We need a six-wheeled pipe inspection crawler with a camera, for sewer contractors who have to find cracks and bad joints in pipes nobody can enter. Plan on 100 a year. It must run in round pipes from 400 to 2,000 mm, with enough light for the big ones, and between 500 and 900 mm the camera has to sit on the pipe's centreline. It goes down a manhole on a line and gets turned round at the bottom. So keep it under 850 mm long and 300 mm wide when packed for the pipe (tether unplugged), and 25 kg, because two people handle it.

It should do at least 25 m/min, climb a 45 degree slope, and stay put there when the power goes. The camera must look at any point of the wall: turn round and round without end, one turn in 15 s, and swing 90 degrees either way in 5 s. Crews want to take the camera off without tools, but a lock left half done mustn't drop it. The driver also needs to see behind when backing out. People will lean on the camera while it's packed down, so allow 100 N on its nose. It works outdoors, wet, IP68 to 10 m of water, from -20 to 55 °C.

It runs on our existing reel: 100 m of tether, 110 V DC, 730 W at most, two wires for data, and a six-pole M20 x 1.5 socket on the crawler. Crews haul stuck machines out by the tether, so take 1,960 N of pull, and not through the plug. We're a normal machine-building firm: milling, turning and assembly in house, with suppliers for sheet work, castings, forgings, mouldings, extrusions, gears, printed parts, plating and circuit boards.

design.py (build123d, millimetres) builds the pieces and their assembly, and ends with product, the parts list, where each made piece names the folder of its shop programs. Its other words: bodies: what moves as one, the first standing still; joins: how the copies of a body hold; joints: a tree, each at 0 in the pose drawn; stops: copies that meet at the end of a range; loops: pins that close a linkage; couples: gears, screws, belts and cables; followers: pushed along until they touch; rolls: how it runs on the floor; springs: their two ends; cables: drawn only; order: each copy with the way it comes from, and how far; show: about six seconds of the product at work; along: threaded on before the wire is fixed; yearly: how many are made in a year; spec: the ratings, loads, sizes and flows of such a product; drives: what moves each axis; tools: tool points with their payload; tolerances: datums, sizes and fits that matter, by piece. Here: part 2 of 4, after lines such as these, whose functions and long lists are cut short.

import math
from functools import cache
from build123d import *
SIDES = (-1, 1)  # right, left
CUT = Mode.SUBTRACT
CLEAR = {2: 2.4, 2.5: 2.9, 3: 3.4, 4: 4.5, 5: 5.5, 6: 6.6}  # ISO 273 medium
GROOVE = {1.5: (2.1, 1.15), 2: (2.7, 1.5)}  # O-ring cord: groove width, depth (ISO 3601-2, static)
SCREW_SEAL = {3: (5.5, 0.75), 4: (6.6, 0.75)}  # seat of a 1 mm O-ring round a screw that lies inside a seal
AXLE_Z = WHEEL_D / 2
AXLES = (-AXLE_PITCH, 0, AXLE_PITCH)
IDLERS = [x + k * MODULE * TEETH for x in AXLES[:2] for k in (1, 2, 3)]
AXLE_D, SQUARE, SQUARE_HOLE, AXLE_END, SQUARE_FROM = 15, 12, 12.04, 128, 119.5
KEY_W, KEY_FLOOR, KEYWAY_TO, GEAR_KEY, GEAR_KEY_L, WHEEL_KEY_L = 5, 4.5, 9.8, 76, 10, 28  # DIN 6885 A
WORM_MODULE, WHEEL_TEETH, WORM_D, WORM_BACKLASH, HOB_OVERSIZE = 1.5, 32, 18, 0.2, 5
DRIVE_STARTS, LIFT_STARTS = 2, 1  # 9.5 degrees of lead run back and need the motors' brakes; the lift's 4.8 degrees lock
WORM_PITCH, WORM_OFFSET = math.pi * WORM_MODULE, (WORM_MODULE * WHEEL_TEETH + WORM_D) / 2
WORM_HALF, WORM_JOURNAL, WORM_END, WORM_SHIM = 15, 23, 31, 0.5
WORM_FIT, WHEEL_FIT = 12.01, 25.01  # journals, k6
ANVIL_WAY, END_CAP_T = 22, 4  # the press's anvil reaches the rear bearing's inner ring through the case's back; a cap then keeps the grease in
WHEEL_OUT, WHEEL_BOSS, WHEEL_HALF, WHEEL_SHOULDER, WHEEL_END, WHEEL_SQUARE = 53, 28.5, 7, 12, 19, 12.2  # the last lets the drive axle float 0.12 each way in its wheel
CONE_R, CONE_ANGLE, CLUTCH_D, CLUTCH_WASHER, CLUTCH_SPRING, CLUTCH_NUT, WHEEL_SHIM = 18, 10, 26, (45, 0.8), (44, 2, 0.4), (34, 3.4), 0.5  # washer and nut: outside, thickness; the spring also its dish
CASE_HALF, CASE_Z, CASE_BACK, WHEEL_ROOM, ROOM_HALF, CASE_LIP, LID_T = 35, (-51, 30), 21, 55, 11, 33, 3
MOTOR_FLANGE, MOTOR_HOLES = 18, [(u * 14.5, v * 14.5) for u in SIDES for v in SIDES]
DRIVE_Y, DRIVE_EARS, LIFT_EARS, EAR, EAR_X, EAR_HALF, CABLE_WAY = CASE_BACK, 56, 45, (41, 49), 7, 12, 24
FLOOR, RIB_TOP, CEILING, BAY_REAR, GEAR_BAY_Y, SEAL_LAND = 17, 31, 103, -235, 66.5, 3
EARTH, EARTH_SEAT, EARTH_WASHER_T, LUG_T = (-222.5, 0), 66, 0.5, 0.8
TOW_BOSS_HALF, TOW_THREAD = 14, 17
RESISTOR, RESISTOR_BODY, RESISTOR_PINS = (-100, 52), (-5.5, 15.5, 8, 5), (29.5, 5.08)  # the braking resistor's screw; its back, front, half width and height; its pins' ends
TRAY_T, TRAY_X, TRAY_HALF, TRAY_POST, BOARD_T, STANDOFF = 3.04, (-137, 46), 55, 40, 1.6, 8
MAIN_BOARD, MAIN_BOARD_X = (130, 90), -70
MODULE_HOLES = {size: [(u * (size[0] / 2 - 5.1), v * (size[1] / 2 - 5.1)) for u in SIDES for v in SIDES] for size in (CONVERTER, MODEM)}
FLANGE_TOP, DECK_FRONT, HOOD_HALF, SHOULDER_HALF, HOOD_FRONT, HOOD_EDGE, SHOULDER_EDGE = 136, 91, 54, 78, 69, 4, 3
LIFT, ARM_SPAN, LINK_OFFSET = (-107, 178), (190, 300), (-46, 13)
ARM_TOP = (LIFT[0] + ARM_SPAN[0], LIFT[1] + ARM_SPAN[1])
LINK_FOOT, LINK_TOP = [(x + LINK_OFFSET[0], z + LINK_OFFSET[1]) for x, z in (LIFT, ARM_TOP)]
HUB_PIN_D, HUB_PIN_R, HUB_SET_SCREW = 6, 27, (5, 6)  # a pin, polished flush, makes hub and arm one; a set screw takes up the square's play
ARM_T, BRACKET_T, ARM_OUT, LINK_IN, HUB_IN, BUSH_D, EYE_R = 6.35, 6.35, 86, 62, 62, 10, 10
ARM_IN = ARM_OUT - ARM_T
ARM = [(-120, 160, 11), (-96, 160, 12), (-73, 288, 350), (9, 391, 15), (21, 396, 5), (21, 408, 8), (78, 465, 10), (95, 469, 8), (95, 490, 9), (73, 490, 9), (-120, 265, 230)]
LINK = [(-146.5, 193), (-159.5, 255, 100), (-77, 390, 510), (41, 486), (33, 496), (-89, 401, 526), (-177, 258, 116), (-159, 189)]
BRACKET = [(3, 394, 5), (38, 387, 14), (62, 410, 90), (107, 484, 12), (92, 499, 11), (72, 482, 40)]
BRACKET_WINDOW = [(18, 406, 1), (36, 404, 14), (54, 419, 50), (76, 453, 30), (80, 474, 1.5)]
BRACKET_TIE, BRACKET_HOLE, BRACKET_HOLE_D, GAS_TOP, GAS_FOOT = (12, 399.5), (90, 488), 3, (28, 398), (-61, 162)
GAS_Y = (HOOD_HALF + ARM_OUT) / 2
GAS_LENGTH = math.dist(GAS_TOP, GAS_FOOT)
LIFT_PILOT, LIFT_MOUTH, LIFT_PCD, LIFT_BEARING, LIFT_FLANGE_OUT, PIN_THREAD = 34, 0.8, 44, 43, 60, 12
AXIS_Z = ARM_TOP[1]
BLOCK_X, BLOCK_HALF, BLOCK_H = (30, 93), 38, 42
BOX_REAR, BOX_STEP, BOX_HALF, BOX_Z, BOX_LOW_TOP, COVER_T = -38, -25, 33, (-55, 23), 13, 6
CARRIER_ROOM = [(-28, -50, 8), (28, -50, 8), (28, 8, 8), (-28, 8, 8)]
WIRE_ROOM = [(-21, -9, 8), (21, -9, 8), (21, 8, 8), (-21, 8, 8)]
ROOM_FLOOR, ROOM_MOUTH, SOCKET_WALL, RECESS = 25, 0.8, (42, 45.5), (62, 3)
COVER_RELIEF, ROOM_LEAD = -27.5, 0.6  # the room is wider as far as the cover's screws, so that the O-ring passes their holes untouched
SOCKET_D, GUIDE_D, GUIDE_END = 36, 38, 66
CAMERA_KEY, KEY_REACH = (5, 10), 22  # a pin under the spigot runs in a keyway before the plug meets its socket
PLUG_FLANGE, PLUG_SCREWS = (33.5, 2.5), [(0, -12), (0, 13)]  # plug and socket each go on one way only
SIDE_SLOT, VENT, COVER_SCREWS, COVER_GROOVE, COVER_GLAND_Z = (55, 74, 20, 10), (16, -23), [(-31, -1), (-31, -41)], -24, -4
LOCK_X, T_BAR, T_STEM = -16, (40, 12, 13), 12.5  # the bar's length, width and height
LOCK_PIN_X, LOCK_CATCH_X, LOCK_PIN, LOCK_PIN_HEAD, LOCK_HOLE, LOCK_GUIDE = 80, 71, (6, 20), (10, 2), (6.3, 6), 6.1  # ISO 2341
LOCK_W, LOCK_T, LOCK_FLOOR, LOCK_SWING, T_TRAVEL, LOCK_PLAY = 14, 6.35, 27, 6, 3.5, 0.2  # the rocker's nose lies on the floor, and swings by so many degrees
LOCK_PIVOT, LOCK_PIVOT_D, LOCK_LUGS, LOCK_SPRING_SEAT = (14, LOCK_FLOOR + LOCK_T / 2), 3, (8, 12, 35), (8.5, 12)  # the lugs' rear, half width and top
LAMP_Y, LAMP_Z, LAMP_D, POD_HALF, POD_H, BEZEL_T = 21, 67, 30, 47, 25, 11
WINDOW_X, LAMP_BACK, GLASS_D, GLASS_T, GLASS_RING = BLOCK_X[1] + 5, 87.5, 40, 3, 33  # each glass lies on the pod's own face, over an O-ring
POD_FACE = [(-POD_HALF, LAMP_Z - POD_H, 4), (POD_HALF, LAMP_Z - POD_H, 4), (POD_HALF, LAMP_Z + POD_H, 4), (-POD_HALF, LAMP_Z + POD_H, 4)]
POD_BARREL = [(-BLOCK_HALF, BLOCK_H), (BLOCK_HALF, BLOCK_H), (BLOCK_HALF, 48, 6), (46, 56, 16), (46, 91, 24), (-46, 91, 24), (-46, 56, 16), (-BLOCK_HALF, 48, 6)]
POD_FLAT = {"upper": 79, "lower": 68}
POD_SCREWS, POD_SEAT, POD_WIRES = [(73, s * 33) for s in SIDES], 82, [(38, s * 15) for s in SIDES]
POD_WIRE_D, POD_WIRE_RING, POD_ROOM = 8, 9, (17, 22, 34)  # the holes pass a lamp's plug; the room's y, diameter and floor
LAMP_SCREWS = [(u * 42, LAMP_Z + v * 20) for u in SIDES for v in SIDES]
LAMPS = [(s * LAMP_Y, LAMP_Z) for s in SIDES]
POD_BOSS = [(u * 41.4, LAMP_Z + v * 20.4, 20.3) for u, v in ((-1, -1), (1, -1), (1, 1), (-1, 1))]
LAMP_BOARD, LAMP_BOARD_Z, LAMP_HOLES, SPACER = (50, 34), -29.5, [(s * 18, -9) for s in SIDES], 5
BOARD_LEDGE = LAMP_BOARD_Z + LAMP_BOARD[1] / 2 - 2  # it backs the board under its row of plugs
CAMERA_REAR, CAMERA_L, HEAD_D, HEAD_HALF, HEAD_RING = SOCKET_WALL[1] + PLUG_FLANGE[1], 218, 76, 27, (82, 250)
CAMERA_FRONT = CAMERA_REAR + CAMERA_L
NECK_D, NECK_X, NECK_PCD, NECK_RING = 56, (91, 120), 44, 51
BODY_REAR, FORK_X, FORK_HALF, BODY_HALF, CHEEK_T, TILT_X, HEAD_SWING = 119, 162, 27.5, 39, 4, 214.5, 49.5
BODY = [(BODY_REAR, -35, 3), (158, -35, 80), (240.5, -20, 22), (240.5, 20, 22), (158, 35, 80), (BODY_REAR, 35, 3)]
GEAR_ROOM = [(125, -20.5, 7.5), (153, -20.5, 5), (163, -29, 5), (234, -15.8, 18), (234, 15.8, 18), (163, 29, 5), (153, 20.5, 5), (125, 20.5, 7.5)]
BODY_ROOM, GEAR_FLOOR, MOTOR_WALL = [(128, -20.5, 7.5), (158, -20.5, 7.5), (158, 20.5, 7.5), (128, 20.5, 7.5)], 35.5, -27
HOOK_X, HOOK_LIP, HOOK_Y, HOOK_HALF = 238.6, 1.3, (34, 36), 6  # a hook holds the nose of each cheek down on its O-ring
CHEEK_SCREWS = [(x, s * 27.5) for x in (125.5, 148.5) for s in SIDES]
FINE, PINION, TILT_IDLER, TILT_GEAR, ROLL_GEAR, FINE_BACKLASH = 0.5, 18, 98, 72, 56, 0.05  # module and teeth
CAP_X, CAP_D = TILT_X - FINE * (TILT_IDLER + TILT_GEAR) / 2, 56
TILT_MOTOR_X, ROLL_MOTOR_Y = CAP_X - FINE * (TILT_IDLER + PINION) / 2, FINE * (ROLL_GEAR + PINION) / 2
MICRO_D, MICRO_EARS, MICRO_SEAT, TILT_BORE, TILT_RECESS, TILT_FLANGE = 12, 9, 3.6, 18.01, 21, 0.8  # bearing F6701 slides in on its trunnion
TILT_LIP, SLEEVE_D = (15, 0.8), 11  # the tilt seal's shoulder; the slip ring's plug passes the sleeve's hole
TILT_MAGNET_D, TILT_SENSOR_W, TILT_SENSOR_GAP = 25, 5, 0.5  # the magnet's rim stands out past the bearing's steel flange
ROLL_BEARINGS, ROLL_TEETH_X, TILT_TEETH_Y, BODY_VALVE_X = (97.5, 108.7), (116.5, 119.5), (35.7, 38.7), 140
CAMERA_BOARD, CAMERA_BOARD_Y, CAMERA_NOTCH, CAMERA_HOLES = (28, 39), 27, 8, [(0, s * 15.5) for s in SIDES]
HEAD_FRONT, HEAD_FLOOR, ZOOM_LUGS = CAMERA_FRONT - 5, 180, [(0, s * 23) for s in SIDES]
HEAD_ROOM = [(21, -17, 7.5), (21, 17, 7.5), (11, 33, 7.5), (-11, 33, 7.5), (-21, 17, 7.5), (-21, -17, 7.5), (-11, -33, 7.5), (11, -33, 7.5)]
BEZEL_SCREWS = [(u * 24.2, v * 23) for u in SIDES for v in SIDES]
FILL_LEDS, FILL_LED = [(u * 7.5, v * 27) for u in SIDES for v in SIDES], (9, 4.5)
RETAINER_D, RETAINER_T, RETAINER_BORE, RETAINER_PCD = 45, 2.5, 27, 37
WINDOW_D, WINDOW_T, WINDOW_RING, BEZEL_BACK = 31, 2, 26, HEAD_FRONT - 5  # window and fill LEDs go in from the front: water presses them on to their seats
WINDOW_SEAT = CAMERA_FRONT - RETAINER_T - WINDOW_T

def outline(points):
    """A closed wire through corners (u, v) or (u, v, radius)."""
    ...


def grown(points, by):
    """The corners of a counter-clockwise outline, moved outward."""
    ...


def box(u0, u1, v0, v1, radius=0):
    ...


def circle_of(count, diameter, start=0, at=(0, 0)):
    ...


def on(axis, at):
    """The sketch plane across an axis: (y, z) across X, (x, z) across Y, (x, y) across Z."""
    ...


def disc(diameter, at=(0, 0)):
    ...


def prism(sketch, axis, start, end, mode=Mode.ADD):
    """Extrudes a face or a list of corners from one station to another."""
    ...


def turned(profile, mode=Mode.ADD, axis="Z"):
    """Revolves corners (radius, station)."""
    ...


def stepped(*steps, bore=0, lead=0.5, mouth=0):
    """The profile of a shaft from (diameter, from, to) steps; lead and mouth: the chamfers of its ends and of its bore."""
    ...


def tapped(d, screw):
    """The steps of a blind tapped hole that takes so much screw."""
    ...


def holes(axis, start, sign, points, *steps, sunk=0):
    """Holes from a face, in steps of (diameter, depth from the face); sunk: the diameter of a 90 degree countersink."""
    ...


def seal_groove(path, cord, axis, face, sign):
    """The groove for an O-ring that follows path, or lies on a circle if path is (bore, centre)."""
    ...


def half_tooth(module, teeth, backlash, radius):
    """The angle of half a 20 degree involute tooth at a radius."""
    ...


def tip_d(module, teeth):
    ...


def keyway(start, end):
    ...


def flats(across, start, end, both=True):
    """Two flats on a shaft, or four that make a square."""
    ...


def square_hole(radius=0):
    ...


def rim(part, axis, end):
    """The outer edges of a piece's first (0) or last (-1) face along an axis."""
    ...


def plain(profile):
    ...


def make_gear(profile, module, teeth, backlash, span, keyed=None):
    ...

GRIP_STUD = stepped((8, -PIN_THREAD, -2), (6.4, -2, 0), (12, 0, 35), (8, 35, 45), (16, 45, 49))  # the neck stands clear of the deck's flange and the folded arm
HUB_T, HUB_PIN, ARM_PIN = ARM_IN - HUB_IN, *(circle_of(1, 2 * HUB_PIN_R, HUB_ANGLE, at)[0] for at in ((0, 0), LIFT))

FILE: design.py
def make_main_arm():
    with BuildPart() as arm:
        prism(ARM, "Z", 0, ARM_T)
        prism(Pos(*LIFT) * Face(outline(square_hole())), "Z", 0, ARM_T, CUT)
        holes("Z", ARM_T, -1, [ARM_TOP], (BUSH_D, ARM_T))
        holes("Z", ARM_T, -1, [BRACKET_TIE], (CLEAR[4], ARM_T))
        holes("Z", ARM_T, -1, [ARM_PIN], (HUB_PIN_D - 0.03, ARM_T))
    return arm.part


def make_rear_link():
    with BuildPart() as link:
        with BuildSketch() as shape:
            add(Face(outline(LINK)))
            with Locations(LINK_FOOT, LINK_TOP):
                Circle(EYE_R)
            fillet([v for v in shape.vertices() if any(abs(math.dist((v.X, v.Y), eye) - EYE_R) < 0.01 for eye in (LINK_FOOT, LINK_TOP))
                    and any(e.geom_type == GeomType.LINE and v in e.vertices() for e in shape.edges())], 12)
        extrude(amount=ARM_T)
        holes("Z", ARM_T, -1, [LINK_FOOT, LINK_TOP], (BUSH_D, ARM_T))
    return link.part


def make_spring_bracket():
    with BuildPart() as bracket:
        prism(BRACKET, "Z", 0, BRACKET_T)
        prism(BRACKET_WINDOW, "Z", 0, BRACKET_T, CUT)
        holes("Z", BRACKET_T, -1, [ARM_TOP], (BUSH_D, BRACKET_T))
        holes("Z", BRACKET_T, -1, [BRACKET_TIE], (CLEAR[4], BRACKET_T))
        holes("Z", BRACKET_T, -1, [GAS_TOP], (6, BRACKET_T))
        holes("Z", BRACKET_T, -1, [BRACKET_HOLE], (BRACKET_HOLE_D, BRACKET_T))
    return bracket.part


# Pivot pins: the face that they screw into, the inner face of their link, and its thickness
PINS = {"arm": (BLOCK_HALF, ARM_IN, ARM_T + BRACKET_T), "top": (BLOCK_HALF, LINK_IN, ARM_T), "foot": (HOOD_HALF, LINK_IN, ARM_T)}
PIN_SIZES = {"arm": (10, 7.7, 16), "top": (8, 6.4, 14), "foot": (8, 6.4, 14)}  # thread, undercut, shank
PIN_SHOULDER = 1.1  # the bush's flange and its side play


def pin_end(kind):
    return PINS[kind][1] + PINS[kind][2] + 0.2


def pin_profile(kind):
    (face, link, _), (d, undercut, shank) = PINS[kind], PIN_SIZES[kind]
    return stepped((d, face - PIN_THREAD, face - d / 4), (undercut, face - d / 4, face), (shank, face, link - PIN_SHOULDER), (7.96, link - PIN_SHOULDER, pin_end(kind)))


def make_pin(kind):
    with BuildPart() as pin:
        turned(pin_profile(kind))
        flats(PIN_SIZES[kind][2] - 2, PINS[kind][1] - 6, PINS[kind][1], both=False)
        holes("Z", pin_end(kind), -1, [(0, 0)], *tapped(5, 7))
    return pin.part


def make_arm_pin():
    return make_pin("arm")


def make_link_top_pin():
    return make_pin("top")


def make_link_foot_pin():
    return make_pin("foot")


def make_grip_stud():
    with BuildPart() as stud:
        turned(GRIP_STUD)
        prism(box(-9, 9, -0.8, 0.8), "Z", GRIP_STUD[-1][1] - 2, GRIP_STUD[-1][1], CUT)
    return stud.part


# ---------------------------------------------------------------- carrier and lamps

CARRIER_MOUTH, KEYWAY_END, PLUG_TAP, COVER_TAP = grown(CARRIER_ROOM, ROOM_MOUTH), LOCK_PIN_X - 3.5, tapped(3, 5.5), tapped(3, 5.7)
LOCK_LUG = [(-22, BOX_Z[1] - 1), (22, BOX_Z[1] - 1), (22, BOX_Z[1]), (LOCK_LUGS[1], BOX_Z[1], 8), (*LOCK_LUGS[1:], 2), (-LOCK_LUGS[1], LOCK_LUGS[2], 2), (-LOCK_LUGS[1], BOX_Z[1], 8), (-22, BOX_Z[1])]
LOCK_CHANNELS = [(box(LOCK_LUGS[0] - 5, LOCK_PIN_X + end, -LOCK_W / 2 - 0.3, LOCK_W / 2 + 0.3, 4.2), floor) for end, floor in ((8, LOCK_FLOOR), (-8, BOX_Z[1]))]
T_CLIP = -LOCK_T - T_TRAVEL  # an E-clip keeps the screw in the rocker
T_TIP = T_CLIP - 3
CLIP_ROOM = (13, BOX_Z[1] - (LOCK_FLOOR + LOCK_T + T_TIP - LOCK_PLAY))
CAMERA_KEYWAY = box(-CAMERA_KEY[0] / 2 - 0.05, CAMERA_KEY[0] / 2 + 0.05, -KEY_REACH - 3, -GUIDE_D / 2 + 4, CAMERA_KEY[0] / 2)


def make_carrier():
    with BuildPart() as carrier:
        prism(box(*BLOCK_X, -BLOCK_HALF, BLOCK_HALF, 2), "Z", -BLOCK_H, BLOCK_H)
        prism(box(-BOX_HALF, BOX_HALF, *BOX_Z, 4), "X", BOX_STEP, BLOCK_X[0])
        prism(box(-BOX_HALF, BOX_HALF, BOX_Z[0], BOX_LOW_TOP, 4), "X", BOX_REAR, BOX_STEP)
        prism(CARRIER_MOUTH, "X", BOX_REAR, COVER_RELIEF, CUT)
        prism(CARRIER_ROOM, "X", COVER_RELIEF, ROOM_FLOOR - SPACER, CUT)
        loft([on("X", COVER_RELIEF) * Face(outline(grown(CARRIER_ROOM, ROOM_LEAD))), on("X", COVER_RELIEF + ROOM_LEAD) * Face(outline(CARRIER_ROOM))], mode=CUT)
        prism([(y, min(z, BOARD_LEDGE), r) for y, z, r in CARRIER_ROOM], "X", ROOM_FLOOR - SPACER, ROOM_FLOOR, CUT)
        prism(WIRE_ROOM, "X", ROOM_FLOOR - SPACER, SOCKET_WALL[0], CUT)
        holes("X", ROOM_FLOOR, 1, [(y, LAMP_BOARD_Z + z) for y, z in LAMP_HOLES], *tapped(3, 5))
        holes("X", BLOCK_X[1], -1, [(0, 0)], RECESS, (GUIDE_D, BLOCK_X[1] - GUIDE_END))
        holes("X", GUIDE_END, -1, [(0, 0)], (SOCKET_D, GUIDE_END - SOCKET_WALL[1]), (12, GUIDE_END - SOCKET_WALL[0]), sunk=SOCKET_D + 2 * ROOM_MOUTH)
        holes("X", SOCKET_WALL[1], -1, PLUG_SCREWS, *PLUG_TAP)
        prism(CAMERA_KEYWAY, "X", KEYWAY_END, BLOCK_X[1], CUT)
        prism(LOCK_LUG, "X", LOCK_LUGS[0], BLOCK_X[0])
        for channel, floor in LOCK_CHANNELS:
            prism(channel, "Z", floor, BLOCK_H, CUT)
        holes("Y", LOCK_LUGS[1] + 1, -1, [LOCK_PIVOT], (LOCK_PIVOT_D - 0.03, 2 * LOCK_LUGS[1] + 2))
        holes("Z", BOX_Z[1], -1, [(LOCK_X, 0)], CLIP_ROOM)
        holes("Z", LOCK_FLOOR, -1, [(LOCK_PIN_X, 0)], (LOCK_GUIDE, LOCK_FLOOR - GUIDE_D / 2 + 1))
        for s in SIDES:
            x, length, width, depth = SIDE_SLOT
            prism(box(x - width / 2, x + width / 2, -length / 2, length / 2, width / 2 - 0.01), "Y", s * BLOCK_HALF, s * (BLOCK_HALF - depth), CUT)
            holes("Y", s * BLOCK_HALF, -s, [(ARM_TOP[0], 0)], *tapped(PIN_SIZES["arm"][0], PIN_THREAD))
            holes("Y", s * BLOCK_HALF, -s, [(LINK_TOP[0], LINK_OFFSET[1])], *tapped(PIN_SIZES["top"][0], PIN_THREAD))
            holes("Y", s * BOX_HALF, -s, COVER_SCREWS, (CLEAR[3], 6), sunk=6.8)
            holes("Z", s * BLOCK_H, -s, POD_SCREWS, *tapped(5, 10))
            holes("Z", s * BLOCK_H, -s, POD_WIRES, (POD_WIRE_RING + 3, GROOVE[1.5][1]), (POD_WIRE_D, BLOCK_H))
        holes("Y", -BOX_HALF, 1, [VENT], (10, 5.5))
    return carrier.part


COVER_PLUG, COVER_STEP = grown(CARRIER_ROOM, -0.1), grown(CARRIER_MOUTH, -0.1)


def make_carrier_cover():
    with BuildPart() as cover:
        prism(box(-BOX_HALF, BOX_HALF, BOX_Z[0], BOX_LOW_TOP, 4), "X", BOX_REAR - COVER_T, BOX_REAR)
        chamfer(rim(cover.part, "X", 0), 1)
        prism(COVER_STEP, "X", BOX_REAR, COVER_RELIEF - 0.3)
        prism(COVER_PLUG, "X", BOX_REAR, COVER_GROOVE + 4)
        chamfer(rim(cover.part, "X", -1), 0.8)
        prism(Face(outline(CARRIER_ROOM), [outline(grown(CARRIER_ROOM, -1.2))]), "X", COVER_GROOVE - 1, COVER_GROOVE + 1, CUT)
        prism(box(-17, 17, -44, 4.5, 6), "X", BOX_REAR + 2, COVER_GROOVE + 4, CUT)
        holes("X", BOX_REAR - COVER_T, 1, [(0, COVER_GLAND_Z)], (16, COVER_T + 2))
        for s in SIDES:
            holes("Y", s * COVER_STEP[1][0], -s, COVER_SCREWS, *COVER_TAP)
    return cover.part


def make_pod(kind):
    with BuildPart() as pod:
        prism(POD_BARREL, "X", BLOCK_X[0] + 0.3, POD_FLAT[kind])
        fillet([e for e in rim(pod.part, "X", 0) if e.center().Z > BLOCK_H + 0.1], 3)
        prism(POD_FACE, "X", POD_FLAT[kind], BLOCK_X[1])
        prism(POD_BOSS, "X", BLOCK_X[1], WINDOW_X)
        holes("X", WINDOW_X, -1, LAMPS, (LAMP_D + 0.2, WINDOW_X - LAMP_BACK))
        holes("X", LAMP_BACK, -1, [(s * POD_ROOM[0], LAMP_Z) for s in SIDES], (POD_ROOM[1], LAMP_BACK - POD_ROOM[2]))
        for at in LAMPS:
            seal_groove((GLASS_RING, at), 2, "X", WINDOW_X, -1)
        holes("X", BLOCK_X[1], -1, LAMP_SCREWS, *tapped(3, 5))
        holes("Z", LAMP_Z + POD_H, -1, POD_SCREWS, (9, LAMP_Z + POD_H - POD_SEAT), (CLEAR[5], 2 * POD_H))
        holes("Z", BLOCK_H, 1, POD_WIRES, (POD_WIRE_D, POD_H - 4))
        if kind == "upper":
            holes("Z", BLOCK_H, 1, [(LOCK_PIN_X, 0)], LOCK_SPRING_SEAT, sunk=LOCK_PIN_HEAD[0] + 1)
    return pod.part


def make_upper_pod():
    return make_pod("upper")


def make_lower_pod():
    return make_pod("lower")


def make_lamp_bezel():
    front = BLOCK_X[1] + BEZEL_T
    with BuildPart() as bezel:
        prism(POD_FACE, "X", BLOCK_X[1], front)
        chamfer(rim(bezel.part, "X", -1), 0.8)
        prism(grown(POD_BOSS, 0.2), "X", BLOCK_X[1], WINDOW_X + 0.2, CUT)
        holes("X", WINDOW_X, 1, LAMPS, (GLASS_D + 0.2, GLASS_T), (LAMP_D, front - WINDOW_X))
        holes("X", front, -1, LAMP_SCREWS, (6, 4), (CLEAR[3], BEZEL_T))
    return bezel.part


LOCK_PRONG = [(BOX_STEP + 1, LOCK_W / 2, 5), (LOCK_PIN_X + 6, LOCK_W / 2, 1.5), (LOCK_PIN_X + 6, CLEAR[6] / 2, 1), (LOCK_PIN_X - 4.5, CLEAR[6] / 2, 3.2)]
LOCK_BAR = [*((x, -y, r) for x, y, r in LOCK_PRONG), *LOCK_PRONG[::-1]]
T_SCREW = stepped((6, T_TIP, T_CLIP - 0.75), (5, T_CLIP - 0.75, T_CLIP), (6, T_CLIP, -2), (4.6, -2, 0), (T_BAR[1], 0, T_STEM), (T_BAR[0], T_STEM, T_STEM + T_BAR[2]), lead=0.8)


def make_lock_bar():
    """The rocker: its fork lifts the lock pin by the head, 7.35 at full swing"""
    with BuildPart() as bar:
        prism(LOCK_BAR, "Z", 0, LOCK_T)
        holes("Z", LOCK_T, -1, [(LOCK_X, 0)], (6, LOCK_T))
        holes("Y", LOCK_W / 2, -1, [(LOCK_PIVOT[0], LOCK_T / 2)], (LOCK_PIVOT_D + 0.03, LOCK_W))
    return bar.part


def make_t_screw():
    with BuildPart() as screw:
        turned(T_SCREW)
        flats(T_BAR[1], T_STEM, T_STEM + T_BAR[2], both=False)
    return screw.part


# ---------------------------------------------------------------- camera

SPIGOT_END, SPIGOT_GROOVE, SPIGOT_RING, PLUG_SEAT, SPINDLE_END = 59, 63, SOCKET_D - 2 * GROOVE[2][1], (16, 73), 122  # the lock pin, not the socket's floor, places the spigot
SPIGOT_R, GUIDE_R, NECK_R = SOCKET_D / 2 - 0.05, GUIDE_D / 2 - 0.05, 31.99 / 2  # the last: press seat for bearing 6804
NECK_CLIPS = (ROLL_BEARINGS[0] + 7, ROLL_BEARINGS[1] - 1.2)
SPINDLE = [(PLUG_SEAT[0] / 2 + 0.5, SPIGOT_END), (SPIGOT_R - 1, SPIGOT_END), (SPIGOT_R, SPIGOT_END + 1.5),
           (SPIGOT_R, SPIGOT_GROOVE - 1.35), (SPIGOT_RING / 2, SPIGOT_GROOVE - 1.35), (SPIGOT_RING / 2, SPIGOT_GROOVE + 1.35), (SPIGOT_R, SPIGOT_GROOVE + 1.35),
           (SPIGOT_R, GUIDE_END + 0.5), (GUIDE_R, GUIDE_END + 1.5), (GUIDE_R, NECK_X[0] - 1), (12, NECK_X[0] - 1), (12, ROLL_BEARINGS[0] - 1.5), (11.2, ROLL_BEARINGS[0]), (10, ROLL_BEARINGS[0]),
           (10, ROLL_TEETH_X[1]), (9.5, ROLL_TEETH_X[1]), (9.5, ROLL_TEETH_X[1] + 1.3),
           (10, ROLL_TEETH_X[1] + 1.3), (10, SPINDLE_END - 0.4), (9.6, SPINDLE_END), (6.3, SPINDLE_END), (6.3, PLUG_SEAT[1]), (PLUG_SEAT[0] / 2, PLUG_SEAT[1]), (PLUG_SEAT[0] / 2, SPIGOT_END + 0.5)]
CAMERA_PLUG = stepped((16, CAMERA_REAR + 0.3, SPIGOT_END - PLUG_FLANGE[1]), (PLUG_FLANGE[0], SPIGOT_END - PLUG_FLANGE[1], SPIGOT_END), (PLUG_SEAT[0] - 0.1, SPIGOT_END, PLUG_SEAT[1] - 1))
ROLL_SEAL = (35, NECK_X[0] + 5.5)  # its seat, and the shoulder that it is pressed to
NECK = [(ROLL_SEAL[0] / 2 + 0.5, NECK_X[0]), (NECK_D / 2 - 0.5, NECK_X[0]), (NECK_D / 2, NECK_X[0] + 0.5), (NECK_D / 2, NECK_X[1] - 0.3), (NECK_D / 2 - 0.3, NECK_X[1]), (16.5, NECK_X[1]), (NECK_R, NECK_X[1] - 0.5),
        *[p for x in NECK_CLIPS[::-1] for p in ((NECK_R, x + 1.2), (16.85, x + 1.2), (16.85, x), (NECK_R, x))], (NECK_R, ROLL_SEAL[1]), (ROLL_SEAL[0] / 2, ROLL_SEAL[1]), (ROLL_SEAL[0] / 2, NECK_X[0] + 0.5)]
NECK_SCREWS, NECK_SEAT = circle_of(4, NECK_PCD, 45), NECK_X[0] + 4
ROLL_WHEEL = stepped((23.5, ROLL_BEARINGS[1] + 7, ROLL_TEETH_X[0]), (tip_d(FINE, ROLL_GEAR), *ROLL_TEETH_X), bore=19.96, lead=0, mouth=0.4)
PINION_BLANK, PINION_BORE, PINION_FLAT = stepped((tip_d(FINE, PINION), 0, 3), bore=2, lead=0), 3.04, 1.02  # for a 3 mm D shaft
TILT_IDLER_BLANK = stepped((tip_d(FINE, TILT_IDLER), *TILT_TEETH_Y), bore=8, lead=0, mouth=0.3)
TRUNNION_SEAT, TRUNNION_END, TRUNNION_D, TRUNNION_COLLAR = 10, 21.5, 12.01, 13.6  # k6 for the bearing; set into the head with sealant
TRUNNION_CONE = (10.9, 1.3)  # it begins inside the seal's free lips of 11.2, and opens them at 23 degrees
TRUNNION = [(TRUNNION_SEAT / 2 - 0.3, TRUNNION_END), (TRUNNION_SEAT / 2 + 0.02, TRUNNION_END + 0.5), (TRUNNION_SEAT / 2 + 0.02, HEAD_HALF), (TRUNNION_CONE[0] / 2, HEAD_HALF),
            (TRUNNION_D / 2, HEAD_HALF + TRUNNION_CONE[1]), (TRUNNION_D / 2, GEAR_FLOOR), (TRUNNION_COLLAR / 2, GEAR_FLOOR)]
GEAR_TRUNNION = [(0, TRUNNION_END), *TRUNNION, (TRUNNION_COLLAR / 2, TILT_TEETH_Y[0]), *((tip_d(FINE, TILT_GEAR) / 2, y) for y in TILT_TEETH_Y), (0, TILT_TEETH_Y[1])]
# The head lead's plug passes the wire trunnion's bore end on, and the lead turns on its two rounded mouths
WIRE_BORE, WIRE_END, WIRE_MOUTHS = 7, GEAR_FLOOR + 1.5, (1, 2.5)
WIRE_TRUNNION = [(WIRE_BORE / 2, TRUNNION_END), *TRUNNION, (TRUNNION_COLLAR / 2, WIRE_END - 0.3), (TRUNNION_COLLAR / 2 - 0.3, WIRE_END), (WIRE_BORE / 2, WIRE_END)]
GEAR_PULLER = tapped(4, 6)  # the gear trunnion is drawn by this thread, and the other pushed out through its seat
CHEEK_OUT = BODY_HALF + CHEEK_T
CAP_PINS, HATCH_D, CAP_SEAT, CAP_RING = [(s * 9, 0) for s in SIDES], 46, CHEEK_OUT - 2, 49
CAP = [(SCREW_SEAL[4][0] / 2, BODY_HALF), (6, BODY_HALF), (6, BODY_HALF + 0.5), (HATCH_D / 2 - 0.3, BODY_HALF + 0.5), (HATCH_D / 2 - 0.3, CAP_SEAT), (CAP_D / 2 - 0.1, CAP_SEAT),
       (CAP_D / 2 - 0.1, CHEEK_OUT - 0.4), (CAP_D / 2 - 0.5, CHEEK_OUT), (4.5, CHEEK_OUT), (CLEAR[4] / 2, CHEEK_OUT - 2.25), *[(d / 2, BODY_HALF + SCREW_SEAL[4][1]) for d in (CLEAR[4], SCREW_SEAL[4][0])]]
KEY_HOLE = [(CAMERA_KEY[0] - 0.03, GUIDE_D / 2 - KEY_REACH + CAMERA_KEY[1]), (CAMERA_KEY[0] - 0.2, GUIDE_D / 2 - KEY_REACH + CAMERA_KEY[1] + 1)]
HOOK_STEP, HOOK_FACE = box(HOOK_X, HOOK_X + 5, -15, 15), HOOK_Y[1] - 0.05


def make_spindle():
    """The camera's spigot and the fixed spindle that it rolls on"""
    with BuildPart() as spindle:
        turned(SPINDLE)
        holes("Y", GUIDE_D / 2, -1, [(0, LOCK_PIN_X), (0, LOCK_CATCH_X)], LOCK_HOLE)
        holes("Y", -GUIDE_D / 2, 1, [(0, LOCK_PIN_X)], *KEY_HOLE)
        holes("Z", SPIGOT_END, 1, PLUG_SCREWS, *PLUG_TAP)
    return spindle.part


def make_neck():
    with BuildPart() as neck:
        turned(NECK)
        holes("Z", NECK_X[0], 1, NECK_SCREWS, (6, NECK_SEAT - NECK_X[0]), (CLEAR[3], NECK_X[1] - NECK_X[0]))
        holes("Z", NECK_X[1], -1, NECK_SCREWS, SCREW_SEAL[3])
        holes("Z", NECK_X[1], -1, [(ROLL_MOTOR_Y, 0)], (11.5, 4.5))  # room for the pinion
    return neck.part


def micro_seat(axis, face, sign, at, wall):
    """The hole, recess and threads of a 12 mm gearmotor with two ears."""
    holes(axis, face, sign, [at], (MICRO_D + 0.1, wall))
    prism(box(at[0] - 3.2, at[0] + 3.2, at[1] - MICRO_EARS - 3.2, at[1] + MICRO_EARS + 3.2, 3.19), axis, face, face + sign * MICRO_SEAT, CUT)
    holes(axis, face + sign * MICRO_SEAT, sign, [(at[0], at[1] + s * MICRO_EARS) for s in SIDES], (2, wall - MICRO_SEAT + 0.5))


CAMERA_BOARD_X, CAMERA_POST = (BODY_ROOM[0][0] + BODY_ROOM[1][0]) / 2, CAMERA_BOARD_Y - MOTOR_WALL

def make_camera_body():
    wall = BODY_ROOM[0][0] - NECK_X[1]
    with BuildPart() as body:
        prism(BODY, "Y", -BODY_HALF, BODY_HALF)
        prism(box(FORK_X, 260, -FORK_HALF, FORK_HALF, 4.2), "Z", -40, 40, CUT)
        for s in SIDES:
            prism(Face(outline(GEAR_ROOM), [disc(7.9, (CAP_X, 0)).outer_wire()]), "Y", s * GEAR_FLOOR, s * BODY_HALF, CUT)
            seal_groove(grown(GEAR_ROOM, 2.5), 1.5, "Y", s * BODY_HALF, -s)
            prism(HOOK_STEP, "Y", s * HOOK_Y[0], s * BODY_HALF, CUT)
            prism([(x - HOOK_LIP, z) for x, z, _ in HOOK_STEP], "Y", s * HOOK_Y[0], s * HOOK_Y[1], CUT)
            holes("Y", s * BODY_HALF, -s, CHEEK_SCREWS + [(CAP_X, 0)], *tapped(4, 6))
            holes("Y", s * GEAR_FLOOR, -s, [(TILT_X, 0)], (TILT_RECESS, TILT_FLANGE), (TILT_BORE, GEAR_FLOOR - FORK_HALF - TILT_LIP[1]), (TILT_LIP[0], GEAR_FLOOR - FORK_HALF))
        prism(BODY_ROOM, "Y", MOTOR_WALL, GEAR_FLOOR, CUT)
        micro_seat("Y", -GEAR_FLOOR, 1, (TILT_MOTOR_X, 0), GEAR_FLOOR + MOTOR_WALL)
        holes("Y", -GEAR_FLOOR, 1, [(CAMERA_BOARD_X + x, z) for x, z in CAMERA_HOLES], (2.5, GEAR_FLOOR + MOTOR_WALL))
        holes("X", BODY_REAR, 1, [(0, 0)], (NECK_D + 0.06, NECK_X[1] - BODY_REAR), (27, SPINDLE_END + 0.5 - BODY_REAR), (SLEEVE_D, wall + 1))
        seal_groove((NECK_RING, (0, 0)), 1.5, "X", NECK_X[1], 1)
        holes("X", NECK_X[1], 1, NECK_SCREWS, *tapped(3, 5))
        micro_seat("X", NECK_X[1], 1, (ROLL_MOTOR_Y, 0), wall)
        holes("Z", BODY[0][1], 1, [(BODY_VALVE_X, 0)], (6, 15))
    return body.part


def make_cheek():
    with BuildPart() as cheek:
        prism(BODY, "Z", BODY_HALF, CHEEK_OUT)
        fillet(rim(cheek.part, "Z", -1), 1.5)
        prism(Face(outline(BODY)) & Face(outline(box(HOOK_X + 0.1, HOOK_X + 5, -HOOK_HALF, HOOK_HALF))), "Z", HOOK_Y[0] + 0.2, BODY_HALF)
        prism(box(HOOK_X - HOOK_LIP + 0.1, HOOK_X + 0.1, -HOOK_HALF, HOOK_HALF), "Z", HOOK_Y[0] + 0.2, HOOK_FACE)
        holes("Z", CHEEK_OUT, -1, [(CAP_X, 0)], (CAP_D, CHEEK_OUT - CAP_SEAT), (HATCH_D, CHEEK_T))
        seal_groove((CAP_RING, (CAP_X, 0)), 1.5, "Z", CAP_SEAT, -1)
        holes("Z", CHEEK_OUT, -1, CHEEK_SCREWS, (CLEAR[4], CHEEK_T), sunk=9)
    return cheek.part


def make_side_cap():
    with BuildPart() as cap:
        turned(CAP)
        holes("Z", CHEEK_OUT, -1, CAP_PINS, (3, 1.2))
    return cap.part


def make_roll_gear():
    return make_gear(ROLL_WHEEL, FINE, ROLL_GEAR, FINE_BACKLASH, ROLL_TEETH_X)


def pinion_bore():
    return disc(PINION_BORE) & Face(outline(box(-PINION_BORE, PINION_FLAT, -PINION_BORE, PINION_BORE)))


def make_pinion():
    with BuildPart() as pinion:
        add(make_gear(PINION_BLANK, FINE, PINION, FINE_BACKLASH, (0, 3)))
        prism(pinion_bore(), "Z", 0, 3, CUT)
    return pinion.part


def make_tilt_idler():
    return make_gear(TILT_IDLER_BLANK, FINE, TILT_IDLER, FINE_BACKLASH, TILT_TEETH_Y)


def make_gear_trunnion():
    with BuildPart() as trunnion:
        add(make_gear(GEAR_TRUNNION, FINE, TILT_GEAR, FINE_BACKLASH, TILT_TEETH_Y))
        holes("Z", TILT_TEETH_Y[1], -1, [(0, 0)], *GEAR_PULLER)
    return trunnion.part


def make_wire_trunnion():
    with BuildPart() as trunnion:
        turned(WIRE_TRUNNION)
        for end, radius in zip((0, -1), WIRE_MOUTHS):
            fillet(trunnion.faces().filter_by(Axis.Z).sort_by(Axis.Z)[end].inner_wires()[0].edges(), radius)
    return trunnion.part


HEAD = [(0, TILT_X - HEAD_SWING - 0.5), (HEAD_D / 2, TILT_X - HEAD_SWING - 0.5), (HEAD_D / 2, HEAD_RING[1] - 3), (HEAD_RING[0] / 2, HEAD_RING[1]), (HEAD_RING[0] / 2, HEAD_FRONT), (0, HEAD_FRONT)]


def head_flats():
    for s in SIDES:
        prism(box(TILT_X - 60, TILT_X + 60, -50, 50), "Y", s * HEAD_HALF, s * 50, CUT)


def make_head():
    with BuildPart() as head:
        turned(HEAD, axis="X")
        head_flats()
        with BuildSketch(mode=Mode.PRIVATE) as behind:  # the back is round about the tilt axis
            add(Face(outline(box(TILT_X - 60, TILT_X - 20, -45, 45))))
            add(disc(2 * HEAD_SWING, (TILT_X, 0)), mode=CUT)
        for face in behind.faces():
            prism(face, "Y", -50, 50, CUT)
        prism(HEAD_ROOM, "X", HEAD_FLOOR, HEAD_FRONT, CUT)
        seal_groove(grown(HEAD_ROOM, 2.5), 1.5, "X", HEAD_FRONT, -1)
        holes("X", HEAD_FRONT, -1, BEZEL_SCREWS, *tapped(3, 6))
        holes("X", HEAD_FLOOR, -1, ZOOM_LUGS, *tapped(3, 4))
        holes("Y", -HEAD_HALF, 1, [(TILT_X, 0)], (TRUNNION_SEAT, 2 * HEAD_HALF))
    return head.part


def make_bezel():
    with BuildPart() as bezel:
        prism(disc(HEAD_RING[0]), "X", HEAD_FRONT, CAMERA_FRONT)
        head_flats()
        chamfer(rim(bezel.part, "X", -1), 0.6)
        prism(grown(HEAD_ROOM, -0.2), "X", BEZEL_BACK, HEAD_FRONT)
        holes("X", CAMERA_FRONT, -1, [(0, 0)], (RETAINER_D + 0.2, RETAINER_T), (WINDOW_D + 0.2, RETAINER_T + WINDOW_T), (23.4, CAMERA_FRONT - BEZEL_BACK))
        holes("X", BEZEL_BACK, 1, [(0, 0)], (29.6, 3))
        seal_groove((WINDOW_RING, (0, 0)), 1.5, "X", WINDOW_SEAT, -1)
        holes("X", CAMERA_FRONT - RETAINER_T, -1, circle_of(4, RETAINER_PCD, 45), *tapped(3, 3.5))
        holes("X", CAMERA_FRONT, -1, FILL_LEDS, (FILL_LED[0] + 0.1, FILL_LED[1]), (3, CAMERA_FRONT - BEZEL_BACK))
        holes("X", CAMERA_FRONT, -1, BEZEL_SCREWS, (6.4, 3), (CLEAR[3], 5))
    return bezel.part


RETAINER = stepped((RETAINER_D, 0, RETAINER_T), bore=RETAINER_BORE, lead=0.3, mouth=0.5)


def make_retainer():
    """The bright ring round the lens holds the window against the camera's own air pressure."""
    with BuildPart() as retainer:
        turned(RETAINER)
        holes("Z", RETAINER_T, -1, circle_of(4, RETAINER_PCD, 45), (CLEAR[3], RETAINER_T), sunk=6.8)
    return retainer.part


# ---------------------------------------------------------------- bought parts

def hexagon(across):
    return circle_of(6, across / math.cos(math.radians(30)))


KEY = {2: 1.5, 2.5: 2, 3: 2.5, 4: 3, 5: 4, 6: 5}
CAP_HEAD, BUTTON_HEAD, SUNK_HEAD = {2: 3.8, 2.5: 4.5, 3: 5.5, 4: 7, 5: 8.5, 6: 10}, {3: 5.7, 4: 7.6, 5: 9.5, 6: 10.5}, {3: 6.72, 4: 8.96}


@cache
def make_screw(name):
    standard, size = name.split()
    d, length = map(float, size[1:].split("x"))
    shank, small_key = [(0, -length), (d / 2 - d / 10, -length), (d / 2, d / 10 - length)], {3: 2, 4: 2.5, 5: 3, 6: 4}.get(d)
    if standard == "ISO4762":
        top, key, head = d, KEY[d], [(d / 2, 0), (CAP_HEAD[d] / 2, 0), (CAP_HEAD[d] / 2, 0.9 * d), (0.45 * CAP_HEAD[d], d)]
    elif standard == "ISO7380":
        top, key, head = 0.55 * d, small_key, [(d / 2, 0), (BUTTON_HEAD[d] / 2, 0), (BUTTON_HEAD[d] / 2, 0.08 * d), (0.38 * BUTTON_HEAD[d], 0.4 * d, d / 2), (0.42 * d, 0.55 * d)]
    else:
        top, key, head = 0, small_key, [(d / 2, (d - SUNK_HEAD[d]) / 2), (SUNK_HEAD[d] / 2, 0)]
    with BuildPart() as screw:
        turned([*shank, *head, (0, top)])
        prism(hexagon(key), "Z", top - 0.4 * d, top, CUT)
    return screw.part


@cache
def make_ring(bore, outside, width):
    return plain(stepped((outside, 0, width), bore=bore, lead=0))


BEARINGS = {"6002": (15, 32, 9), "6900": (10, 22, 6), "7001": (12, 28, 8), "6805": (25, 37, 7), "6902": (15, 28, 7), "6804": (20, 32, 7), "F6701": (12, 18, 4)}


@cache
def make_bearing_ring(name, outer):
    bore, outside, width = BEARINGS[name]
    split = round(bore + 0.32 * (outside - bore), 1)
    if name.startswith("7"):  # angular contact: the outer ring's high shoulder lies at the top
        low, high = (split + 5 + outer * 0.2) / 2, (split + 1 + outer * 0.2) / 2
        race = [(low, 0), (low, 2), (high, width - 2), (high, width)]
        return plain([*race, (outside / 2 - 0.3, width), (outside / 2, width - 0.3), (outside / 2, 0.3), (outside / 2 - 0.3, 0)] if outer else
                     [*race, (bore / 2 + 0.3, width), (bore / 2, width - 0.3), (bore / 2, 0.3), (bore / 2 + 0.3, 0)])
    if outer and name.startswith("F"):
        return plain(stepped((outside, 0, width - TILT_FLANGE), (outside + 1.5, width - TILT_FLANGE, width), bore=split + 0.4, lead=0))
    return plain(stepped((outside, 0, width), bore=split + 0.4, lead=0.3) if outer else stepped((split, 0, width), bore=bore, lead=0, mouth=0.3))


@cache
def make_circlip(bore, outside, thickness):
    with BuildPart() as clip:
        add(make_ring(bore, outside, thickness))
        prism(box(-outside, 0, -1.5, 1.5), "Z", 0, thickness, CUT)
    return clip.part


def make_lip_seal(shaft, outside, width, lip):
    """Two lips, drawn as they stand free: so far inside the shaft."""
    heel, edge = shaft / 2 + 0.3, shaft / 2 - lip
    return plain([(heel, 0), (outside / 2, 0), (outside / 2, width), (heel, width), (edge, 0.8 * width), (heel, width / 2), (edge, 0.2 * width)])


def make_end_cap():
    """A steel cup in 0.5 of rubber, which its seat squeezes by a fifth; its hollow clears the worm's end and the bearing's inner ring."""
    return make_bored(stepped((ANVIL_WAY + 0.2, 0, END_CAP_T)), 0, 1, ANVIL_WAY - 2.6, END_CAP_T - 1.2)


@cache
def make_o_ring(bore, cord):
    with BuildPart() as ring:
        Torus((bore + cord) / 2, cord / 2)
    return ring.part


def make_cord(path, cord):
    """An O-ring as it lies in a groove that isn't round."""
    line = outline(path)
    with BuildPart() as ring:
        sweep(Plane(line @ 0, z_dir=line % 0) * disc(cord), line)
    return ring.part


@cache
def make_key(length):
    with BuildPart() as key:
        prism(box(-KEY_W / 2, KEY_W / 2, -length / 2, length / 2, KEY_W / 2 - 0.01), "X", KEY_FLOOR, KEY_FLOOR + KEY_W)
    return key.part


def make_worm(starts):
    """A crest lies on +X at z = 0; the motor's keyed shaft goes in at +Z."""
    root, tip, slope = WORM_D / 2 - 1.2 * WORM_MODULE, WORM_D / 2 + WORM_MODULE, math.tan(math.radians(20))
    half = lambda r: (WORM_PITCH / 2 + WORM_BACKLASH) / 2 + (r - WORM_D / 2) * slope
    gap = Plane.XZ * Face(outline([(root, -half(root)), (tip + 0.2, -half(tip + 0.2)), (tip + 0.2, half(tip + 0.2)), (root, half(root))]))
    turn = Solid.sweep(gap, Wire(Edge.make_helix(starts * WORM_PITCH, starts * WORM_PITCH, WORM_D / 2)), is_frenet=True)
    with BuildPart() as worm:
        turned(stepped((WORM_FIT, -WORM_END, -WORM_JOURNAL), (14.2, -WORM_JOURNAL, -WORM_HALF), (2 * tip, -WORM_HALF, WORM_HALF), (14.2, WORM_HALF, WORM_JOURNAL), (WORM_FIT, WORM_JOURNAL, WORM_END)))
        for k in range(-3 - starts, 4):
            add(Pos(0, 0, (k - 0.5) * WORM_PITCH) * turn, mode=CUT, clean=False)
        holes("Z", WORM_END, -1, [(0, 0)], (6.02, 16))
        prism(box(0, 4, -1, 1), "Z", WORM_END - 16, WORM_END, CUT)
    return worm.part


def make_worm_wheel(starts, blank):
    """The gaps are drawn as an oversize cutter gashes them, which crowns the flanks"""
    lead_angle, pitch = math.degrees(math.atan(starts * WORM_MODULE / WORM_D)), WORM_OFFSET - WORM_D / 2
    flank = [(r * math.cos(a), r * math.sin(a)) for r in (pitch - 1.2 * WORM_MODULE, pitch, pitch + 1.2 * WORM_MODULE)
             for a in [math.pi / WHEEL_TEETH - half_tooth(WORM_MODULE, WHEEL_TEETH, WORM_BACKLASH, r)]]
    flank.append((flank[-1][0] + HOB_OVERSIZE, flank[-1][1]))
    section = [(WORM_OFFSET + HOB_OVERSIZE - u, s * v) for s in SIDES for u, v in flank[::s]]
    gap = Pos(WORM_OFFSET + HOB_OVERSIZE, 0, 0) * Rot(90 - lead_angle, 0, 0) * plain(section)
    with BuildPart() as wheel:
        turned(blank)
        Torus(WORM_OFFSET, WORM_D / 2 - WORM_MODULE, mode=CUT)
        with PolarLocations(0, WHEEL_TEETH):
            add(gap, mode=CUT)
    return wheel.part


def make_drive_wheel():
    """Rim and hollow shaft are drawn as one"""
    toothed_blank = make_worm_wheel(DRIVE_STARTS, stepped((WHEEL_FIT, -WHEEL_END, -WHEEL_SHOULDER), (WHEEL_BOSS, -WHEEL_SHOULDER, -WHEEL_HALF), (WHEEL_OUT, -WHEEL_HALF, WHEEL_HALF),
                                                          (WHEEL_BOSS, WHEEL_HALF, WHEEL_SHOULDER), (WHEEL_FIT, WHEEL_SHOULDER, WHEEL_END)))
    with BuildPart() as wheel:
        add(toothed_blank)
        for s in SIDES:  # the web
            prism(disc(39) - disc(WHEEL_BOSS), "Z", s * 3, s * WHEEL_HALF, CUT)
        prism(box(-WHEEL_SQUARE / 2, WHEEL_SQUARE / 2, -WHEEL_SQUARE / 2, WHEEL_SQUARE / 2), "Z", -WHEEL_END, WHEEL_END, CUT)
        holes("Z", WHEEL_END, -1, [(0, 0)], (WHEEL_SQUARE - 0.2, 3), sunk=17.5)
    return wheel.part


def cone(station):
    return CONE_R - station * math.tan(math.radians(CONE_ANGLE)), station


SPRING_FOOT = WHEEL_HALF + CLUTCH_WASHER[1]
NUT_FOOT = SPRING_FOOT + CLUTCH_SPRING[1] + CLUTCH_SPRING[2]
NUT_TOP, CLUTCH_BORE = NUT_FOOT + CLUTCH_NUT[1], CLUTCH_D + 0.2


def make_lift_wheel():
    return make_worm_wheel(LIFT_STARTS, [cone(-WHEEL_HALF), (WHEEL_OUT / 2, -WHEEL_HALF), (WHEEL_OUT / 2, WHEEL_HALF), cone(WHEEL_HALF)])


def make_clutch_hub():
    with BuildPart() as hub:
        turned(stepped((WHEEL_FIT, -WHEEL_END, -WHEEL_HALF), (CLUTCH_D, -WHEEL_HALF, NUT_TOP), (WHEEL_FIT, NUT_TOP, WHEEL_END)))
        turned([(0, -WHEEL_HALF), cone(-WHEEL_HALF), cone(WHEEL_HALF - 1), (0, WHEEL_HALF - 1)])
        holes("Z", WHEEL_END, -1, [(0, 0)], (AXLE_D + 0.02, 2 * WHEEL_END), sunk=AXLE_D + 1)
        keyway(-WHEEL_END, WHEEL_END)
    return hub.part


def make_clutch_spring():
    """As it lies pressed; free, its dish is 0.95."""
    outside, thickness, dish = CLUTCH_SPRING
    return plain([(CLUTCH_BORE / 2, SPRING_FOOT + dish), (outside / 2, SPRING_FOOT), (outside / 2, SPRING_FOOT + thickness), (CLUTCH_BORE / 2, NUT_FOOT)])


def make_clutch_nut():
    with BuildPart() as nut:
        turned(stepped((CLUTCH_NUT[0], NUT_FOOT, NUT_TOP), bore=CLUTCH_D, lead=0.3))
        with PolarLocations(CLUTCH_NUT[0] / 2, 4):
            Box(3, 4, 2 * NUT_TOP, mode=CUT)
    return nut.part


def make_gearmotor(stack):
    """A planetary gearmotor behind a square flange, whose pilot holds the worm's bearings together."""
    with BuildPart() as motor:
        prism(box(-MOTOR_FLANGE, MOTOR_FLANGE, -MOTOR_FLANGE, MOTOR_FLANGE, 2), "Z", -4, 0)
        turned(stepped((27.98, 0, CASE_HALF - WORM_END - WORM_SHIM), bore=22, lead=0))
        back = -4
        for d, length in stack:
            turned(stepped((d, back - length, back), lead=0.6))
            back -= length
        holes("Z", 0, -1, MOTOR_HOLES, (CLEAR[3], 4))
        holes("Z", 0, -1, [(0, 0)], (6.1, 12))
    return motor.part


def make_motor_shaft():
    with BuildPart() as shaft:
        turned(stepped((6, -11.9, 19)))
        prism(box(0, 3.8, -1, 1), "Z", 6, 18)  # key DIN 6885 2 x 2 x 12
    return shaft.part


def make_micro_motor():
    """The origin lies on the face that the ears are let into."""
    with BuildPart() as motor:
        turned(stepped((MICRO_D, -35, 0), lead=0.3))
        prism(box(-3, 3, -MICRO_EARS - 3, MICRO_EARS + 3, 2.99), "Z", -MICRO_SEAT, 1.5 - MICRO_SEAT)
        holes("Z", 1.5 - MICRO_SEAT, -1, [(0, s * MICRO_EARS) for s in SIDES], (2.2, 1.5))
        holes("Z", 0, -1, [(0, 0)], (3.1, 6))
    return motor.part


def make_micro_shaft():
    with BuildPart() as shaft:
        turned(stepped((3, -5.9, 3.4), lead=0.2))
        prism(box(1, 2, -2, 2), "Z", 0, 3.4, CUT)
    return shaft.part


def make_fitting(thread, length, across, collar, *body, bore=0):
    """A screw-in fitting: thread below z = 0, then a hexagon, then round steps of (diameter, up to)."""
    with BuildPart() as fitting:
        turned(stepped((thread, -length, 0), *[(d, a, b) for (d, b), a in zip(body, [0] + [z for _, z in body])], bore=bore))
        prism(Face(outline(hexagon(across)), [Wire.make_circle(thread / 2)]), "Z", 0, collar)
    return fitting.part


def make_cable_plug(length):
    with BuildPart() as plug:
        turned(stepped((23, 5, length - 16), (25, length - 16, length - 5), (21, length - 5, length - 2), (16, length - 2, length)))
        prism(hexagon(24), "Z", length - 14, length - 7)
        holes("Z", 5, 1, [(0, 0)], (20, 7))
        holes("Z", length, -1, [(0, 0)], (10.2, 8))
    return plug.part


def make_connector(profile, face, sign, *bore):
    """One half of the camera's connector; face: the side of its flange that the screws go in from."""
    with BuildPart() as half:
        turned(profile)
        holes("Z", face, sign, PLUG_SCREWS, (CLEAR[3], PLUG_FLANGE[1]), sunk=6.8)
        if bore:
            holes("Z", profile[0][1], 1, [(0, 0)], bore)
    return half.part


LOCK_SPRING_L = BLOCK_H + LOCK_SPRING_SEAT[1] - (LOCK_FLOOR + LOCK_T + LOCK_PIN_HEAD[1])


def make_lock_spring():
    coil = Edge.make_helix((LOCK_SPRING_L - 0.8) / 9, LOCK_SPRING_L - 0.8, 3.6, (0, 0, 0.4))
    with BuildPart() as spring:
        sweep(Plane(coil @ 0, z_dir=coil % 0) * disc(0.8), coil, is_frenet=True)
    return spring.part


def make_e_clip():  # DIN 6799 5
    with BuildPart() as clip:
        add(make_ring(5, 11, 0.7))
        prism(box(0, 6, -2.05, 2.05), "Z", 0, 0.7, CUT)
    return clip.part


def make_earth_lug():
    with BuildPart() as lug:
        prism(box(-4, 4, -4, 13, 3.9), "Z", 0, LUG_T)
        holes("Z", LUG_T, -1, [(0, 0)], (4.3, LUG_T))
    return lug.part


def make_tilt_sensor():
    with BuildPart() as sensor:
        prism(box(-5, 5, -TILT_SENSOR_W / 2, TILT_SENSOR_W / 2, 1), "Z", 0, 2)
    return sensor.part


def make_tether_socket():
    with BuildPart() as socket:
        add(make_fitting(20, 16, 24, 5, (22, 22)))
        holes("Z", 22, -1, [(0, 0)], (17, 10))
        holes("Z", 12, -1, circle_of(6, 10), (2, 6))
    return socket.part


def make_rear_camera():
    with BuildPart() as camera:
        add(make_fitting(20, 22, 24, 4, (24, 9)))
        holes("Z", 9, -1, [(0, 0)], (9, 1.5))
        holes("Z", 9, -1, circle_of(6, 16), (3.5, 1))
    return camera.part


def make_eye_base():
    with BuildPart() as base:
        add(make_fitting(10, TOW_THREAD, 22, 8, (22, 13)))
        holes("Z", 13, -1, [(0, 0)], (14.1, 9))
    return base.part


def make_swivel_eye():
    with BuildPart() as eye:
        turned(stepped((14, 4, 13.1), (20, 13.1, 19)))
        with Locations(Location((0, 0, 36), (90, 0, 0))):
            Torus(17.5, 5)
    return eye.part


def make_resistor():  # TO-247
    back, front, half, height = RESISTOR_BODY
    with BuildPart() as resistor:
        prism(box(back, front, -half, half, 0.5), "Z", 0, height)
        for s in SIDES:
            prism(disc(1, (s * RESISTOR_PINS[1], height / 2)), "X", front, RESISTOR_PINS[0])
        holes("Z", height, -1, [(0, 0)], (3.6, height))
    return resistor.part


def make_set_screw(d, length):  # ISO 4026
    with BuildPart() as screw:
        turned(stepped((d, -length, 0), lead=0.75))
        prism(hexagon(d / 2), "Z", -3, 0, CUT)
    return screw.part


def make_ball_stud(thread):
    reach = GAS_Y - HOOD_HALF
    with BuildPart() as stud:
        add(make_fitting(6, thread, 10, 3.5, (6, reach - 2)))
        with Locations((0, 0, reach)):
            Sphere(5)
    return stud.part


def ball_socket(station, mouth):
    prism(disc(14, (0, station)), "X", 3.5 * mouth, -7 * mouth)
    add(Pos(0, 0, station) * Solid.make_sphere(5.05, Plane.YZ), mode=CUT)


def make_gas_rod():
    with BuildPart() as rod:
        turned(stepped((8, 5.5, 10), (10, 10, 22), (7.9, 22, 115)))
        ball_socket(0, -1)
    return rod.part


def make_gas_tube():
    with BuildPart() as tube:
        turned(stepped((18, 82, 93), (17, 93, 95), (18, 95, GAS_LENGTH - 23), (10, GAS_LENGTH - 23, GAS_LENGTH - 10), (8, GAS_LENGTH - 10, GAS_LENGTH - 5.5), lead=1))
        holes("Z", 82, 1, [(0, 0)], (8, 76))
        ball_socket(GAS_LENGTH, 1)
    return tube.part


def make_bush(length):
    return plain(stepped((15, -1, 0), (BUSH_D, 0, length - 1), bore=8.03, lead=0))


def make_standoff(d, across, length, male):
    with BuildPart() as standoff:
        prism(hexagon(across), "Z", 0, length)
        turned(stepped((d, -male, 0), lead=0))
        holes("Z", length, -1, [(0, 0)], (d, min(7, length - 0.5)))
    return standoff.part


def make_module(size):
    with BuildPart() as module:
        prism(box(-size[0] / 2, size[0] / 2, -size[1] / 2, size[1] / 2, 3), "Z", 0, size[2])
        holes("Z", size[2], -1, MODULE_HOLES[size], (CLEAR[3], size[2]))
    return module.part


def make_lamp():
    with BuildPart() as lamp:
        turned(stepped((LAMP_D, 0, 10), lead=0.3))
        holes("Z", 10, -1, circle_of(6, 19, 30), (4, 3), sunk=9)
    return lamp.part


def make_zoom_block():
    with BuildPart() as zoom:
        prism(box(-16.5, 16.5, -19, 19, 3), "Z", 0, 68)
        turned(stepped((29, 68, 78)))
        prism(box(-4, 4, -27, 27, 3), "Z", 0, 2)
        holes("Z", 2, -1, ZOOM_LUGS, (CLEAR[3], 2))
        holes("Z", 78, -1, [(0, 0)], (23, 2))
    return zoom.part


def make_bored(profile, station, sign, d, depth):
    with BuildPart() as part:
        turned(profile)
        holes("Z", station, sign, [(0, 0)], (d, depth))
    return part.part


# ---------------------------------------------------------------- places

def across(s, x, z, station=0, spin=0):
    """On a cross axis, with z outward on side s."""
    return Plane((x, 0, z), (1, 0, 0), (0, s, 0)).location * Location((0, 0, station), (0, 0, spin))


def along(x, y=0, z=0, sign=1):
    """On a lengthwise axis, with z forward (or back)."""
    return Plane((x, y, z), (0, sign, 0), (sign, 0, 0)).location


def upright(s, inner, thickness):
    """For a plate drawn in (x, z)."""
    return on("Y", s * inner + (s > 0) * thickness).location


FLIP = Rot(180, 0, 0)
WHEELS = [(s, x) for s in SIDES for x in AXLES]
IDLER_PLACES = [(s, x) for s in SIDES for x in IDLERS]
DRIVE_HOUSING, LIFT_HOUSING = Pos(AXLES[0], 0, AXLE_Z), Pos(LIFT[0], 0, LIFT[1])
WORMS = [housing * Plane((0, y, -WORM_OFFSET), (0, 0, 1), (1, 0, 0)).location for housing, y in ((DRIVE_HOUSING, -DRIVE_Y), (DRIVE_HOUSING, DRIVE_Y), (LIFT_HOUSING, 0))]
WORM_BEARINGS = [worm * turn * Pos(0, 0, WORM_JOURNAL) for worm in WORMS for turn in (FLIP, Location())]  # face to face
WORM_WHEELS = [*(across(s, AXLES[0], AXLE_Z, DRIVE_Y) for s in SIDES), across(1, *LIFT)]
MOTORS = [worm * Pos(0, 0, CASE_HALF) * FLIP for worm in WORMS]
HEAD_GROUP = Pos(0, 0, AXIS_Z)
PODS = [HEAD_GROUP, HEAD_GROUP * FLIP]
ROLL_AXIS = along(0, 0, AXIS_Z)
GAS_WAY = (Vector(GAS_TOP[0], 0, GAS_TOP[1]) - Vector(GAS_FOOT[0], 0, GAS_FOOT[1])).normalized()
GAS_SPRINGS = [Plane((GAS_FOOT[0], s * GAS_Y, GAS_FOOT[1]), (0, s, 0), GAS_WAY).location for s in SIDES]
PIVOTS = [(s, at, kind) for s in SIDES for at, kind in ((ARM_TOP, "arm"), (LINK_TOP, "top"), (LINK_FOOT, "foot"))]
MICRO_MOTORS = [along(NECK_X[1], ROLL_MOTOR_Y, AXIS_Z, -1), across(-1, TILT_MOTOR_X, AXIS_Z, GEAR_FLOOR)]
MICRO_SHAFTS = [MICRO_MOTORS[0] * Rot(0, 0, 180 / PINION), MICRO_MOTORS[1]]
PINIONS = [MICRO_SHAFTS[0] * Pos(0, 0, NECK_X[1] - ROLL_TEETH_X[1]), MICRO_SHAFTS[1] * Pos(0, 0, TILT_TEETH_Y[0] - GEAR_FLOOR)]
TRAY_TOP, LUG_TOP = FLOOR + TRAY_POST + TRAY_T, EARTH_SEAT + EARTH_WASHER_T + LUG_T
CARRIER_SOCKET = along(BOX_REAR - COVER_T, 0, AXIS_Z + COVER_GLAND_Z, -1)
LOCK_TOP = AXIS_Z + LOCK_FLOOR + LOCK_T
MAIN_BOARD_PLACE = Pos(MAIN_BOARD_X, 0, TRAY_TOP + STANDOFF)
LAMP_BOARD_PLACE = along(ROOM_FLOOR - SPACER, 0, AXIS_Z + LAMP_BOARD_Z, -1)
